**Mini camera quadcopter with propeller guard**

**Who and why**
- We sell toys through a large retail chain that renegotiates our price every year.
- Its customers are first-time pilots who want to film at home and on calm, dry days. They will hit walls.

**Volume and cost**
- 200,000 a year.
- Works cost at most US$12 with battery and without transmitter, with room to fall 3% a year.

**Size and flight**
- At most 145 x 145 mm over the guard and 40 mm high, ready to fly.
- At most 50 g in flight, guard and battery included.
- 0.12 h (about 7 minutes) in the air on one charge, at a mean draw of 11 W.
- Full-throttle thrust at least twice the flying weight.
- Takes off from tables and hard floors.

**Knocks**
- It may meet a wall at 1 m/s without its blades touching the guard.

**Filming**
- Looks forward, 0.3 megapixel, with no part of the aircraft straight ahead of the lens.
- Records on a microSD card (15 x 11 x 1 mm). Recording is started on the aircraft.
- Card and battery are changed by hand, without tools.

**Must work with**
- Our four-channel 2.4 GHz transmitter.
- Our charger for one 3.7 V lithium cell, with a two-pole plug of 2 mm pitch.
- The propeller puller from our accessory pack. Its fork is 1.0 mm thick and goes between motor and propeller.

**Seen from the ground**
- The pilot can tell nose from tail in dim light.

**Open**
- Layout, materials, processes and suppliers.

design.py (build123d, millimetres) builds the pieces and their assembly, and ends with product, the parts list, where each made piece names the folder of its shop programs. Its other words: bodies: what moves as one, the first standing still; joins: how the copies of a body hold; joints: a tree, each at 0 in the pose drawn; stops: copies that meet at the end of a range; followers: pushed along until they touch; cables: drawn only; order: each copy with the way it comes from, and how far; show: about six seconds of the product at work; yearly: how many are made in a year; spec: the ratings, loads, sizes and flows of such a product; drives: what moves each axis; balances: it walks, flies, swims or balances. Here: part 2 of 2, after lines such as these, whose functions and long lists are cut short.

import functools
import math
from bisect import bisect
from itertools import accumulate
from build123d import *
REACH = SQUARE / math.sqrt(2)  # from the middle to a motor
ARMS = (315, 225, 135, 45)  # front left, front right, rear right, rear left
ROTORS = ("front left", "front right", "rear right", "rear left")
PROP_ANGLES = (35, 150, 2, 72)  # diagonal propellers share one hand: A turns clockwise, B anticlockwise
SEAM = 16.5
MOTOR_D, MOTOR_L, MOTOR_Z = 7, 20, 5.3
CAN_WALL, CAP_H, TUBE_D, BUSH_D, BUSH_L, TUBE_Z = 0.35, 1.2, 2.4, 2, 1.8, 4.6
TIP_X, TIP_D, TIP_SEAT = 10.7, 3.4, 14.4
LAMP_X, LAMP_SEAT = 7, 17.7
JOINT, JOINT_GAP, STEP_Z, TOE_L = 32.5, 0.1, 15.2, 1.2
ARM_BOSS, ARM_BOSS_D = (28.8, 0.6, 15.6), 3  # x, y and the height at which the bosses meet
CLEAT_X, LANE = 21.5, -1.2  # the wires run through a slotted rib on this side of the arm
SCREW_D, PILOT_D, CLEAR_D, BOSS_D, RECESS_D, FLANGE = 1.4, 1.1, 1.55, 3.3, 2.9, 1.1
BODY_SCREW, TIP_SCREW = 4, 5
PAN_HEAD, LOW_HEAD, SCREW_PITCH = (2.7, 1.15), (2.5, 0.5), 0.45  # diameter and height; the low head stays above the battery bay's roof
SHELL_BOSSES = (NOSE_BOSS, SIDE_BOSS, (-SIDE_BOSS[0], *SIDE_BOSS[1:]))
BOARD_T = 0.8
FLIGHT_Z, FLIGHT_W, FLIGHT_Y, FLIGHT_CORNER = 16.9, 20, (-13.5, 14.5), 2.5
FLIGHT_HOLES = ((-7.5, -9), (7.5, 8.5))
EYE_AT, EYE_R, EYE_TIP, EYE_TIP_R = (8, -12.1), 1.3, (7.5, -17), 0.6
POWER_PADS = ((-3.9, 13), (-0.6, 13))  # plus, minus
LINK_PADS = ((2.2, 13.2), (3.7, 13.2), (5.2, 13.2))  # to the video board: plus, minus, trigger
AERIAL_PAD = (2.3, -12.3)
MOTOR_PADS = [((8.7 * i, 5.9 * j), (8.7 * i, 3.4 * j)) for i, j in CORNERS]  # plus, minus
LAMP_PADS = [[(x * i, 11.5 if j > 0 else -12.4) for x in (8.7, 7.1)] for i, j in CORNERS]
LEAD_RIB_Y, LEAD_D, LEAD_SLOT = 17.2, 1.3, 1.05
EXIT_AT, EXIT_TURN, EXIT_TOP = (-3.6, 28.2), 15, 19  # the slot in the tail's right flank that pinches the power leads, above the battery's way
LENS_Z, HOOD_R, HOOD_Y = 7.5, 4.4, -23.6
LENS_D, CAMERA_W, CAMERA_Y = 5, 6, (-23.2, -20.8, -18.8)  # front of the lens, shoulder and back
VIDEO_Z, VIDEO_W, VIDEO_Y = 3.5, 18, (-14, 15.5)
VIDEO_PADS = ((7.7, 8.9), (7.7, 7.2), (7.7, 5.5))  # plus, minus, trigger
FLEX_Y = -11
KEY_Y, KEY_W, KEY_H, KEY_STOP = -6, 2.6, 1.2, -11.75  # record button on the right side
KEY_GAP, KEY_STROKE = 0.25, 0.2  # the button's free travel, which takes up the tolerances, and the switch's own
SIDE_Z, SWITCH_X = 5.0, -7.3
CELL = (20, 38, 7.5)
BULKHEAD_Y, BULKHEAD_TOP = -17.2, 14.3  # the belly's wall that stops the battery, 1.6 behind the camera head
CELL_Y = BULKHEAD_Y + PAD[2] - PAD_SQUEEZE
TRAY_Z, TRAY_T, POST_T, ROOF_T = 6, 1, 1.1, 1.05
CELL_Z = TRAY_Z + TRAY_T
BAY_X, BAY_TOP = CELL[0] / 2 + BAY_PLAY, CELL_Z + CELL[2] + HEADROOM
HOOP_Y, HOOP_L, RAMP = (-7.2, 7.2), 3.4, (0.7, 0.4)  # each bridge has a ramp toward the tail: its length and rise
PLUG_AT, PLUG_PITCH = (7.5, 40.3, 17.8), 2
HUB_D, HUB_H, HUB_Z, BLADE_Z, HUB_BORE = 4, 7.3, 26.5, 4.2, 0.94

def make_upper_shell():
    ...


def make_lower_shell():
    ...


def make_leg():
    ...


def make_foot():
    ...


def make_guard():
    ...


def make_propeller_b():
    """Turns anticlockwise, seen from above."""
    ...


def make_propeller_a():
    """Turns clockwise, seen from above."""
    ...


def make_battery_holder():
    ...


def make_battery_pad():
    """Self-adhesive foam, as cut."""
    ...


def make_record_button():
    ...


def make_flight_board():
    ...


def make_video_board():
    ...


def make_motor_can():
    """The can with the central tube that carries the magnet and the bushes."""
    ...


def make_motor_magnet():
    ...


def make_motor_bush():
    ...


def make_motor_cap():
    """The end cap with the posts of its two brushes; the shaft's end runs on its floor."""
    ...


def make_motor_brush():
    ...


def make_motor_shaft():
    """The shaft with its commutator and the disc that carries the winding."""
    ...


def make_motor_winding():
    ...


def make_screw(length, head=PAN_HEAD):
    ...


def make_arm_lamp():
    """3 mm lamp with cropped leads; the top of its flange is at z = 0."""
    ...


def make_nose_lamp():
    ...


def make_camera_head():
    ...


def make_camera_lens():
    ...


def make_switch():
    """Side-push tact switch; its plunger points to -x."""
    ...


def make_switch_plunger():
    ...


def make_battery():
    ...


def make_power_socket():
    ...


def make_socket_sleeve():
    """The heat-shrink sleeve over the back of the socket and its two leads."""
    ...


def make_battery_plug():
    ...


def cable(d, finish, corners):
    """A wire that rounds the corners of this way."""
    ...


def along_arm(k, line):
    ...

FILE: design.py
def motor_wire(k, pole):
    y, z, (px, py) = 0.3 - 0.6 * pole, 17.4 - 0.55 * pole, MOTOR_PADS[k][pole]
    sx, sy, under = math.copysign(1, px), math.copysign(1, py), FLIGHT_Z - 0.27
    way = along_arm(k, [(REACH - 1.55, y, MOTOR_Z), (REACH - 1.55, y, 3.4), (REACH - 4.9, y, 3.4), (REACH - 5.1, y, 7), (REACH - 6.2, y, 9.7),
                        (REACH - 9.2, y, 13.4), (JOINT + 3, y, z), (JOINT + 0.5, -0.8, z), (JOINT - 2, LANE - 0.05, z), (CLEAT_X - 2.5, LANE - 0.05, z)])
    way += [(sx * (10.6 + 0.4 * pole), sy * 10.4, under), (sx * (9.3 + 0.6 * pole), sy * 9.4, under), (sx * (9.3 + 0.6 * pole), py + sy * 0.6, under), (px, py, under)]
    return cable(0.5, (("red", "blue"), ("white", "black"))[k % 2][pole] + " plastic", way)


def lamp_wire(k, pole):
    side, (px, py) = 1 - 2 * pole, LAMP_PADS[k][pole]
    y, z = LANE - 0.55, 16.85 + 0.15 * side
    way = along_arm(k, [(REACH + LAMP_X - 0.25, 1.27 * side, SEAM - 0.1), (REACH + 5, 2.2 * side, SEAM - 0.1), (REACH + 2, 4.3 * side, SEAM), (REACH - 2, 4.3 * side, SEAM),
                        (REACH - 7, 2 * side, z), (REACH - 8.5, y + 0.5, z), (JOINT + 2, y, z), (CLEAT_X - 1.5, y, z), (17.5, y, FLIGHT_Z - 0.3)])
    return cable(0.25, ("red plastic", "copper")[pole], way + [(px, py, FLIGHT_Z - 0.15)])


def power_lead(pole):
    """Through a slot of the tail's rib and the slot in its flank, and on to the socket, all above the battery's way."""
    (x, y), (px, py, pz), across = POWER_PADS[pole], PLUG_AT, PLUG_PITCH * (pole - 0.5)
    z = EXIT_TOP - LEAD_D * (1.5 - pole) - 0.05
    inside, outside = (Vector(0, run, z).rotate(Axis.Z, EXIT_TURN) + Vector(*EXIT_AT) for run in (-3, 3))
    return cable(LEAD_D, ("red plastic", "black plastic")[pole], [
        (x, y, FLIGHT_Z + BOARD_T), (x, y, 21.7), (x, 20.6, 21), inside, outside,
        (-3 - 0.8 * pole, py - 3.5 + across, pz - 0.4 + 0.8 * pole), (px - 10.5, py + across, pz), (px - 4.25, py + across, pz)])


def battery_lead(pole):
    (px, py, pz), across, back = PLUG_AT, PLUG_PITCH * (pole - 0.5), CELL_Y + CELL[1]
    return cable(LEAD_D, ("red plastic", "black plastic")[pole], [
        (px + 3.55, py + across, pz), (px + 7 + pole, py + across, pz - 1), (px + 7 + pole, py - 1 + across, pz - 10.5), (5 + 2 * pole, 30, 10.5), (5 + 2 * pole, back, 10.5)])


def link_wire(k):
    """It climbs outside the holder's rear post and ends in a hole of the flight board. Its loop lies in the canopy, above the board,
    and lets the belly be laid beside the upper shell for soldering and repair."""
    (x0, y0), (x1, y1), x, y = VIDEO_PADS[k], LINK_PADS[k], BAY_X + POST_T + 0.6, HOOP_Y[1] + 1.8 - 0.45 * k
    z, level = VIDEO_Z + BOARD_T + 0.25, 19.9 + 0.45 * k
    return cable(0.4, ("red plastic", "black plastic", "yellow plastic")[k], [
        (x0, y0, z), (9.6, y, z), (x - 0.5, y, z + 0.7), (x + 0.1, y, CELL_Z), (x, y, SEAM + 2), (9.8, y + 2.9, level), (4.5, y + 2.9, level),
        (4.5, -5, level), (-1, -5, level), (x1, y1 - 3, level + 1.4), (x1, y1, level), (x1, y1, FLIGHT_Z + BOARD_T)])


def aerial():
    """It runs straight out from the board's planes and then round the inside of the nose."""
    (x, y), z = AERIAL_PAD, FLIGHT_Z + BOARD_T
    return cable(0.6, "grey plastic", [(x, y, z), (x, y, z + 2), (-3, -16.5, 18.6), (-3.4, -22.6, 14.8), (0, -24.8, 13.6), (4.6, -22.8, 14.3), (8.2, -19.2, 15.6), (9, -16.8, 15.9)])


def camera_flex():
    """A 17-way flex, 5.4 wide. Its fold stands behind the head and gives 10 mm of slack, so that it is plugged in on the bench"""
    back, top, z = CAMERA_Y[2], LENS_Z + CAMERA_W / 2, VIDEO_Z + BOARD_T + 0.5
    return cable(0.12, "#b8731e plastic", [(0, back - 0.1, top), (0, back - 0.1, top + 3), (0, BULKHEAD_Y - 0.3, top + 3), (0, BULKHEAD_Y - 0.3, top - 1),
                                           (0, BULKHEAD_Y - 0.3, z + 2), (0, BULKHEAD_Y - 0.3, z), (0, BULKHEAD_Y + 2, z), (0, FLEX_Y, z)])


def copies(name, numbers):
    return [f"{name}-{n}" for n in numbers]


FOUR = range(1, 5)
PROPELLERS = ("White propeller A-1", "White propeller B-1", "Black propeller A-1", "Black propeller B-1")
ARM_LAMPS = ("White lamp-1", "White lamp-2", "Blue lamp-1", "Blue lamp-2")
MOTOR = "coreless motor 7 x 20, 3.7 V 1.8 A, 45000 rpm, 1 mm shaft"
CAMERA = "camera module 0.3 megapixel, 6 x 6, 2.8 V, with flex"
SWITCH = "tact switch 3.5 x 2.9, side push, 12 V 50 mA"
POLES = "2 poles, 2 mm pitch, polarised, solid 1 mm pins, 9 A, 15 A for seconds"
GLOSS = "#0d0d0f plastic"


def motor_parts(n):
    return [f"Motor {part}-{n}" for part in ("can", "magnet", "cap", "shaft", "winding")] + copies("Motor bush", (2 * n - 1, 2 * n)) + copies("Motor brush", (2 * n - 1, 2 * n))


product = {
    "name": "Mini camera quadcopter with propeller guard",
    "yearly": 200000,
    "pieces": {
        "Upper shell": {"folder": "upper_shell", "material": "ABS", "finish": GLOSS},
        "Lower shell": {"folder": "lower_shell", "material": "ABS", "finish": GLOSS},
        "Leg": {"folder": "leg", "material": "ABS", "finish": GLOSS},
        "Battery holder": {"folder": "battery_holder", "material": "ABS", "finish": "black plastic"},
        "Battery pad": {"folder": "battery_pad", "material": "foam", "finish": "black rubber"},
        "Record button": {"folder": "record_button", "material": "ABS", "finish": "black plastic"},
        "Guard": {"folder": "guard", "material": "PP", "finish": "black plastic"},
        "White propeller A": {"folder": "propeller_a", "material": "PA6", "finish": "white plastic"},
        "White propeller B": {"folder": "propeller_b", "material": "PA6", "finish": "white plastic"},
        "Black propeller A": {"folder": "propeller_a", "material": "PA6", "finish": "black plastic"},
        "Black propeller B": {"folder": "propeller_b", "material": "PA6", "finish": "black plastic"},
        "Foot": {"folder": "foot", "material": "rubber", "finish": "black rubber"},
        "Flight board": {"folder": "flight_board", "material": "FR4", "finish": "green plastic"},
        "Video board": {"folder": "video_board", "material": "FR4", "finish": "green plastic"},
        "Motor can": {"bought": MOTOR, "material": "steel", "finish": "nickel", "grams": 1.2},  # two motors are wired for each way of turning
        "Motor magnet": {"bought": MOTOR, "material": "steel", "finish": "nickel", "grams": 1.1},
        "Motor bush": {"bought": MOTOR, "material": "sintered bronze", "finish": "bronze", "grams": 0.03},
        "Motor cap": {"bought": MOTOR, "material": "PA6", "finish": "white plastic", "grams": 0.05},
        "Motor brush": {"bought": MOTOR, "material": "phosphor bronze", "finish": "brass"},
        "Motor shaft": {"bought": MOTOR, "material": "stainless steel 420", "finish": "stainless steel", "grams": 0.2},
        "Motor winding": {"bought": MOTOR, "material": "copper", "finish": "copper", "grams": 0.4},
        "White lamp": {"bought": "LED lamp 3 mm white, 3 V 20 mA", "material": "acrylic", "finish": "white plastic", "grams": 0.08},
        "Blue lamp": {"bought": "LED lamp 3 mm blue, 3 V 20 mA", "material": "acrylic", "finish": "#2a35ff plastic", "grams": 0.08},
        "Nose lamp": {"bought": "LED lamp 1.8 mm white, surface mount, 3 V 20 mA", "material": "acrylic", "finish": "white plastic", "grams": 0.02},
        "Camera head": {"bought": CAMERA, "material": "PC", "finish": "black plastic", "grams": 0.3},
        "Camera lens": {"bought": CAMERA, "material": "glass", "finish": "#3c4660 plastic"},
        "Record switch": {"bought": SWITCH, "material": "PA6", "finish": "stainless steel", "grams": 0.03},
        "Switch plunger": {"bought": SWITCH, "material": "PA6", "finish": "black plastic", "grams": 0.005},
        "Battery": {"bought": "lithium polymer battery 3.7 V 380 mAh 25C with protection board, 38 x 20 x 7.5", "finish": "aluminium", "grams": 10.5},
        "Battery plug": {"bought": f"battery plug, {POLES}", "material": "PA6", "finish": "white plastic", "grams": 0.15},
        "Power socket": {"bought": f"battery socket on lead, {POLES}", "material": "PA6", "finish": "white plastic", "grams": 0.2},
        "Socket sleeve": {"bought": f"battery socket on lead, {POLES}", "material": "LDPE", "finish": "black plastic", "grams": 0.03},
        "Board screw": {"bought": f"thread-forming screw 1.4 x {BODY_SCREW}, low cross head 2.5 x 0.5", "material": "steel", "finish": "zinc steel",
                        "threads": [{"male": True, "d": SCREW_D, "pitch": -SCREW_PITCH, "from": [0, 0, 0], "to": [0, 0, -BODY_SCREW]}]},
        "Arm screw": {"bought": f"TAPPING 1.4x{BODY_SCREW}", "finish": "blackened steel"},
        "Shell screw": {"bought": f"TAPPING 1.4x{BODY_SCREW}"},
        "Tip screw": {"bought": f"TAPPING 1.4x{TIP_SCREW}", "finish": "blackened steel"},
    },
    "bodies": {
        "frame": ["Upper shell-1"],
        **{f"{name} rotor": [PROPELLERS[n - 1], f"Motor shaft-{n}", f"Motor winding-{n}"] for n, name in zip(FOUR, ROTORS)},
        "button": ["Record button-1"],
        "plunger": ["Switch plunger-1"],
    },
    "joins": [
        *([f"Motor can-{n}", "Upper shell-1", "press"] for n in FOUR),
        *([f"Motor can-{n}", f"Leg-{n}", "press"] for n in FOUR),
        *(["Guard-1", f"Motor can-{n}", "press"] for n in FOUR),
        *([PROPELLERS[n - 1], f"Motor shaft-{n}", "press"] for n in FOUR),
        *([f"Foot-{n}", f"Leg-{n}", "snap"] for n in FOUR),
        *([lamp, "Flight board-1", "solder"] for lamp in copies("Nose lamp", (1, 2))),
        ["Record switch-1", "Video board-1", "solder"],
        ["Camera head-1", "Lower shell-1", "press"],
        ["Battery holder-1", "Lower shell-1", "press"],
        ["Battery pad-1", "Lower shell-1", "glue"],
        ["Battery-1", "Battery holder-1", "snap"],
        ["Battery plug-1", "Power socket-1", "snap"],
    ],
    "joints": [
        *({"name": name, "type": "hinge", "on": "frame", "moves": f"{name} rotor", "at": [*along_arm(k, [(REACH, 0, HUB_Z)])[0]], "axis": [0, 0, 1 if k % 2 else -1]}
          for k, name in enumerate(ROTORS)),
        {"name": "record", "type": "slide", "on": "frame", "moves": "button", "at": [KEY_STOP, KEY_Y, SIDE_Z], "axis": [1, 0, 0], "range": [0, KEY_GAP + KEY_STROKE]},
        {"name": "switch", "type": "slide", "on": "frame", "moves": "plunger", "at": [SWITCH_X, KEY_Y, SIDE_Z], "axis": [1, 0, 0], "range": [0, KEY_STROKE]},
    ],
    "followers": [{"joint": "switch", "between": ["Switch plunger-1", "Record button-1"], "toward": -1}],  # the switch's own dome pushes it back
    "stops": [{"joint": "record", "at": 0, "between": ["Record button-1", "Lower shell-1"]},
              {"joint": "record", "at": KEY_GAP + KEY_STROKE, "between": ["Record button-1", "Switch plunger-1"]},
              {"joint": "switch", "at": KEY_STROKE, "between": ["Switch plunger-1", "Record switch-1"]}],
    # Direct drive, 45000 rpm unloaded, 0.79 mN m an ampere. Hover: 10.8 g a rotor at 17800 rpm and 0.58 mN m.
    # Full throttle: 24 g at 26500 rpm, 1.3 mN m and 1.8 A. Blocked: 3.4 mN m and 4.4 A.
    "drives": [{"joint": name, "by": [f"Motor can-{n}", f"Motor shaft-{n}"], "rated": 0.0008, "peak": 0.0034, "speed": 45000 * 6, "brake": False} for n, name in zip(FOUR, ROTORS)],
    "balances": True,
    "cables": [
        *(motor_wire(k, pole) for k in range(4) for pole in (0, 1)),
        *(lamp_wire(k, pole) for k in range(4) for pole in (0, 1)),
        *(power_lead(pole) for pole in (0, 1)),
        *(battery_lead(pole) for pole in (0, 1)),
        *(link_wire(k) for k in range(3)),
        aerial(),
        camera_flex(),
    ],
    # Each motor's wires are fed through the leg's floor, and the can is pressed down to that floor while the nest backs the leg.
    # The camera's flex is plugged in before head and board go into the belly. All wires are soldered before the belly is closed.
    "order": [
        {"put": ["Upper shell-1"]},
        {"group": "flight board", "steps": [{"put": ["Flight board-1"]}, {"put": copies("Nose lamp", (1, 2)), "from": [0, 0, 1], "travel": 5}]},
        {"put": ["@flight board"], "from": [0, 0, -1], "travel": 15},
        {"put": copies("Board screw", (1, 2)), "from": [0, 0, -1], "travel": 10},
        {"put": list(ARM_LAMPS), "from": [0, 0, -1], "travel": 10},
        {"put": copies("Leg", FOUR), "from": [0, 0, -1], "travel": 15},
        {"put": copies("Tip screw", FOUR), "from": [0, 0, -1], "travel": 20},
        *({"put": motor_parts(n), "from": [0, 0, 1], "travel": 25} for n in FOUR),
        {"group": "video board", "steps": [{"put": ["Video board-1"]}, {"put": ["Record switch-1", "Switch plunger-1"], "from": [0, 0, 1], "travel": 5}]},
        {"group": "belly", "steps": [
            {"put": ["Lower shell-1"]},
            {"put": ["Record button-1"], "path": [[5, 0, 0], [0, 0, 20]]},
            {"put": ["Camera head-1", "Camera lens-1"], "path": [[0, 4, 0], [0, 0, 20]]},
            {"put": ["@video board"], "from": [0, 0, 1], "travel": 20},
            {"put": ["Battery pad-1"], "path": [[0, 2, 0], [0, 0, 15]]},
            {"put": ["Battery holder-1"], "from": [0, 0, 1], "travel": 20}]},
        {"put": ["@belly"], "from": [0, 0, -1], "travel": 25},
        {"put": copies("Shell screw", (1, 2, 3)) + copies("Arm screw", FOUR), "from": [0, 0, -1], "travel": 25},
        {"put": copies("Foot", FOUR), "from": [0, 0, -1], "travel": 6},
        {"put": ["Guard-1"], "from": [0, 0, 1], "travel": 15},
        {"put": list(PROPELLERS), "from": [0, 0, 1], "travel": 10},
        {"put": ["Battery-1"], "from": [0, 1, 0], "travel": 55},
        {"put": ["Power socket-1", "Socket sleeve-1"], "from": [0, 1, 0], "travel": 30},  # it comes with the flight board, on its lead
        {"put": ["Battery plug-1"], "from": [1, 0, 0], "travel": 7},
    ],
    "show": [
        {"light": True, "seconds": 0.4},
        {"move": {"record": KEY_GAP + KEY_STROKE}, "seconds": 0.2},
        {"move": {"record": 0}, "seconds": 0.2},
        *({"move": {name: 360 * n for name, n in zip(ROTORS, turns)}, "seconds": 1.1, "steady": True}
          for turns in ((2, 2, 2, 2), (6, 6, 6, 6), (9, 9, 11, 11), (14, 12, 14, 16), (19, 15, 19, 19))),
    ],
    "spec": {"size": [130, 130, None], "grams": 43, "volts": 3.7, "watts": 11, "run_hours": 0.12},
}

if __name__ == "__main__":
    pods = [Rot(0, 0, a) * Pos(REACH, 0, 0) for a in ARMS]
    motors = [pod * Pos(0, 0, MOTOR_Z) for pod in pods]
    hubs = [pod * Pos(0, 0, HUB_Z) * Rot(0, 0, turn - a) for pod, turn, a in zip(pods, PROP_ANGLES, ARMS)]
    lamps = [pod * Pos(LAMP_X, 0, LAMP_SEAT) for pod in pods]
    from_below, switch = Rot(180, 0, 0), Pos(SWITCH_X, KEY_Y, VIDEO_Z + BOARD_T)
    leg, foot, arm_lamp, nose_lamp = make_leg(), make_foot(), make_arm_lamp(), make_nose_lamp()
    can, magnet, bush, cap = make_motor_can(), make_motor_magnet(), make_motor_bush(), make_motor_cap()
    brush, shaft, winding = make_motor_brush(), make_motor_shaft(), make_motor_winding()
    body_screw, tip_screw, board_screw = make_screw(BODY_SCREW), make_screw(TIP_SCREW), make_screw(BODY_SCREW, LOW_HEAD)
    assembly = Compound(children=[
        Location() * make_upper_shell(),  # Upper shell-1
        Location() * make_lower_shell(),  # Lower shell-1
        *[pod * leg for pod in pods],  # Leg
        *[pod * foot for pod in pods],  # Foot
        Location() * make_guard(),  # Guard-1
        hubs[0] * make_propeller_a(),  # White propeller A-1
        hubs[1] * make_propeller_b(),  # White propeller B-1
        hubs[2] * make_propeller_a(),  # Black propeller A-1
        hubs[3] * make_propeller_b(),  # Black propeller B-1
        *[place * can for place in motors],  # Motor can
        *[place * magnet for place in motors],  # Motor magnet
        *[place * Pos(0, 0, z) * bush for place in motors for z in (TUBE_Z, MOTOR_L - BUSH_L)],  # Motor bush
        *[place * cap for place in motors],  # Motor cap
        *[place * Rot(0, 0, turn) * brush for place in motors for turn in (0, 180)],  # Motor brush
        *[place * shaft for place in motors],  # Motor shaft
        *[place * winding for place in motors],  # Motor winding
        *[place * arm_lamp for place in lamps[:2]],  # White lamp
        *[place * arm_lamp for place in lamps[2:]],  # Blue lamp
        Pos(0, 0, FLIGHT_Z) * make_flight_board(),  # Flight board-1
        *[Pos(side * EYE_AT[0], EYE_AT[1], FLIGHT_Z + BOARD_T) * nose_lamp for side in (1, -1)],  # Nose lamp
        Pos(0, 0, VIDEO_Z) * make_video_board(),  # Video board-1
        switch * make_switch(),  # Record switch-1
        switch * make_switch_plunger(),  # Switch plunger-1
        Location() * make_record_button(),  # Record button-1
        Pos(0, 0, LENS_Z) * make_camera_head(),  # Camera head-1
        Pos(0, 0, LENS_Z) * make_camera_lens(),  # Camera lens-1
        Location() * make_battery_holder(),  # Battery holder-1
        Pos(0, BULKHEAD_Y, CELL_Z + CELL[2] / 2) * Rot(-90, 0, 0) * make_battery_pad(),  # Battery pad-1
        Pos(0, CELL_Y, CELL_Z) * make_battery(),  # Battery-1
        Pos(*PLUG_AT) * make_power_socket(),  # Power socket-1
        Pos(*PLUG_AT) * make_socket_sleeve(),  # Socket sleeve-1
        Pos(*PLUG_AT) * make_battery_plug(),  # Battery plug-1
        *[Pos(x, y, FLIGHT_Z) * from_below * board_screw for x, y in FLIGHT_HOLES],  # Board screw
        *[Pos(x, y, z - FLANGE) * from_below * body_screw for x, y, z in SHELL_BOSSES],  # Shell screw
        *[Rot(0, 0, a) * Pos(*ARM_BOSS) * Pos(0, 0, -FLANGE) * from_below * body_screw for a in ARMS],  # Arm screw
        *[pod * Pos(TIP_X, 0, TIP_SEAT) * from_below * tip_screw for pod in pods],  # Tip screw
    ])
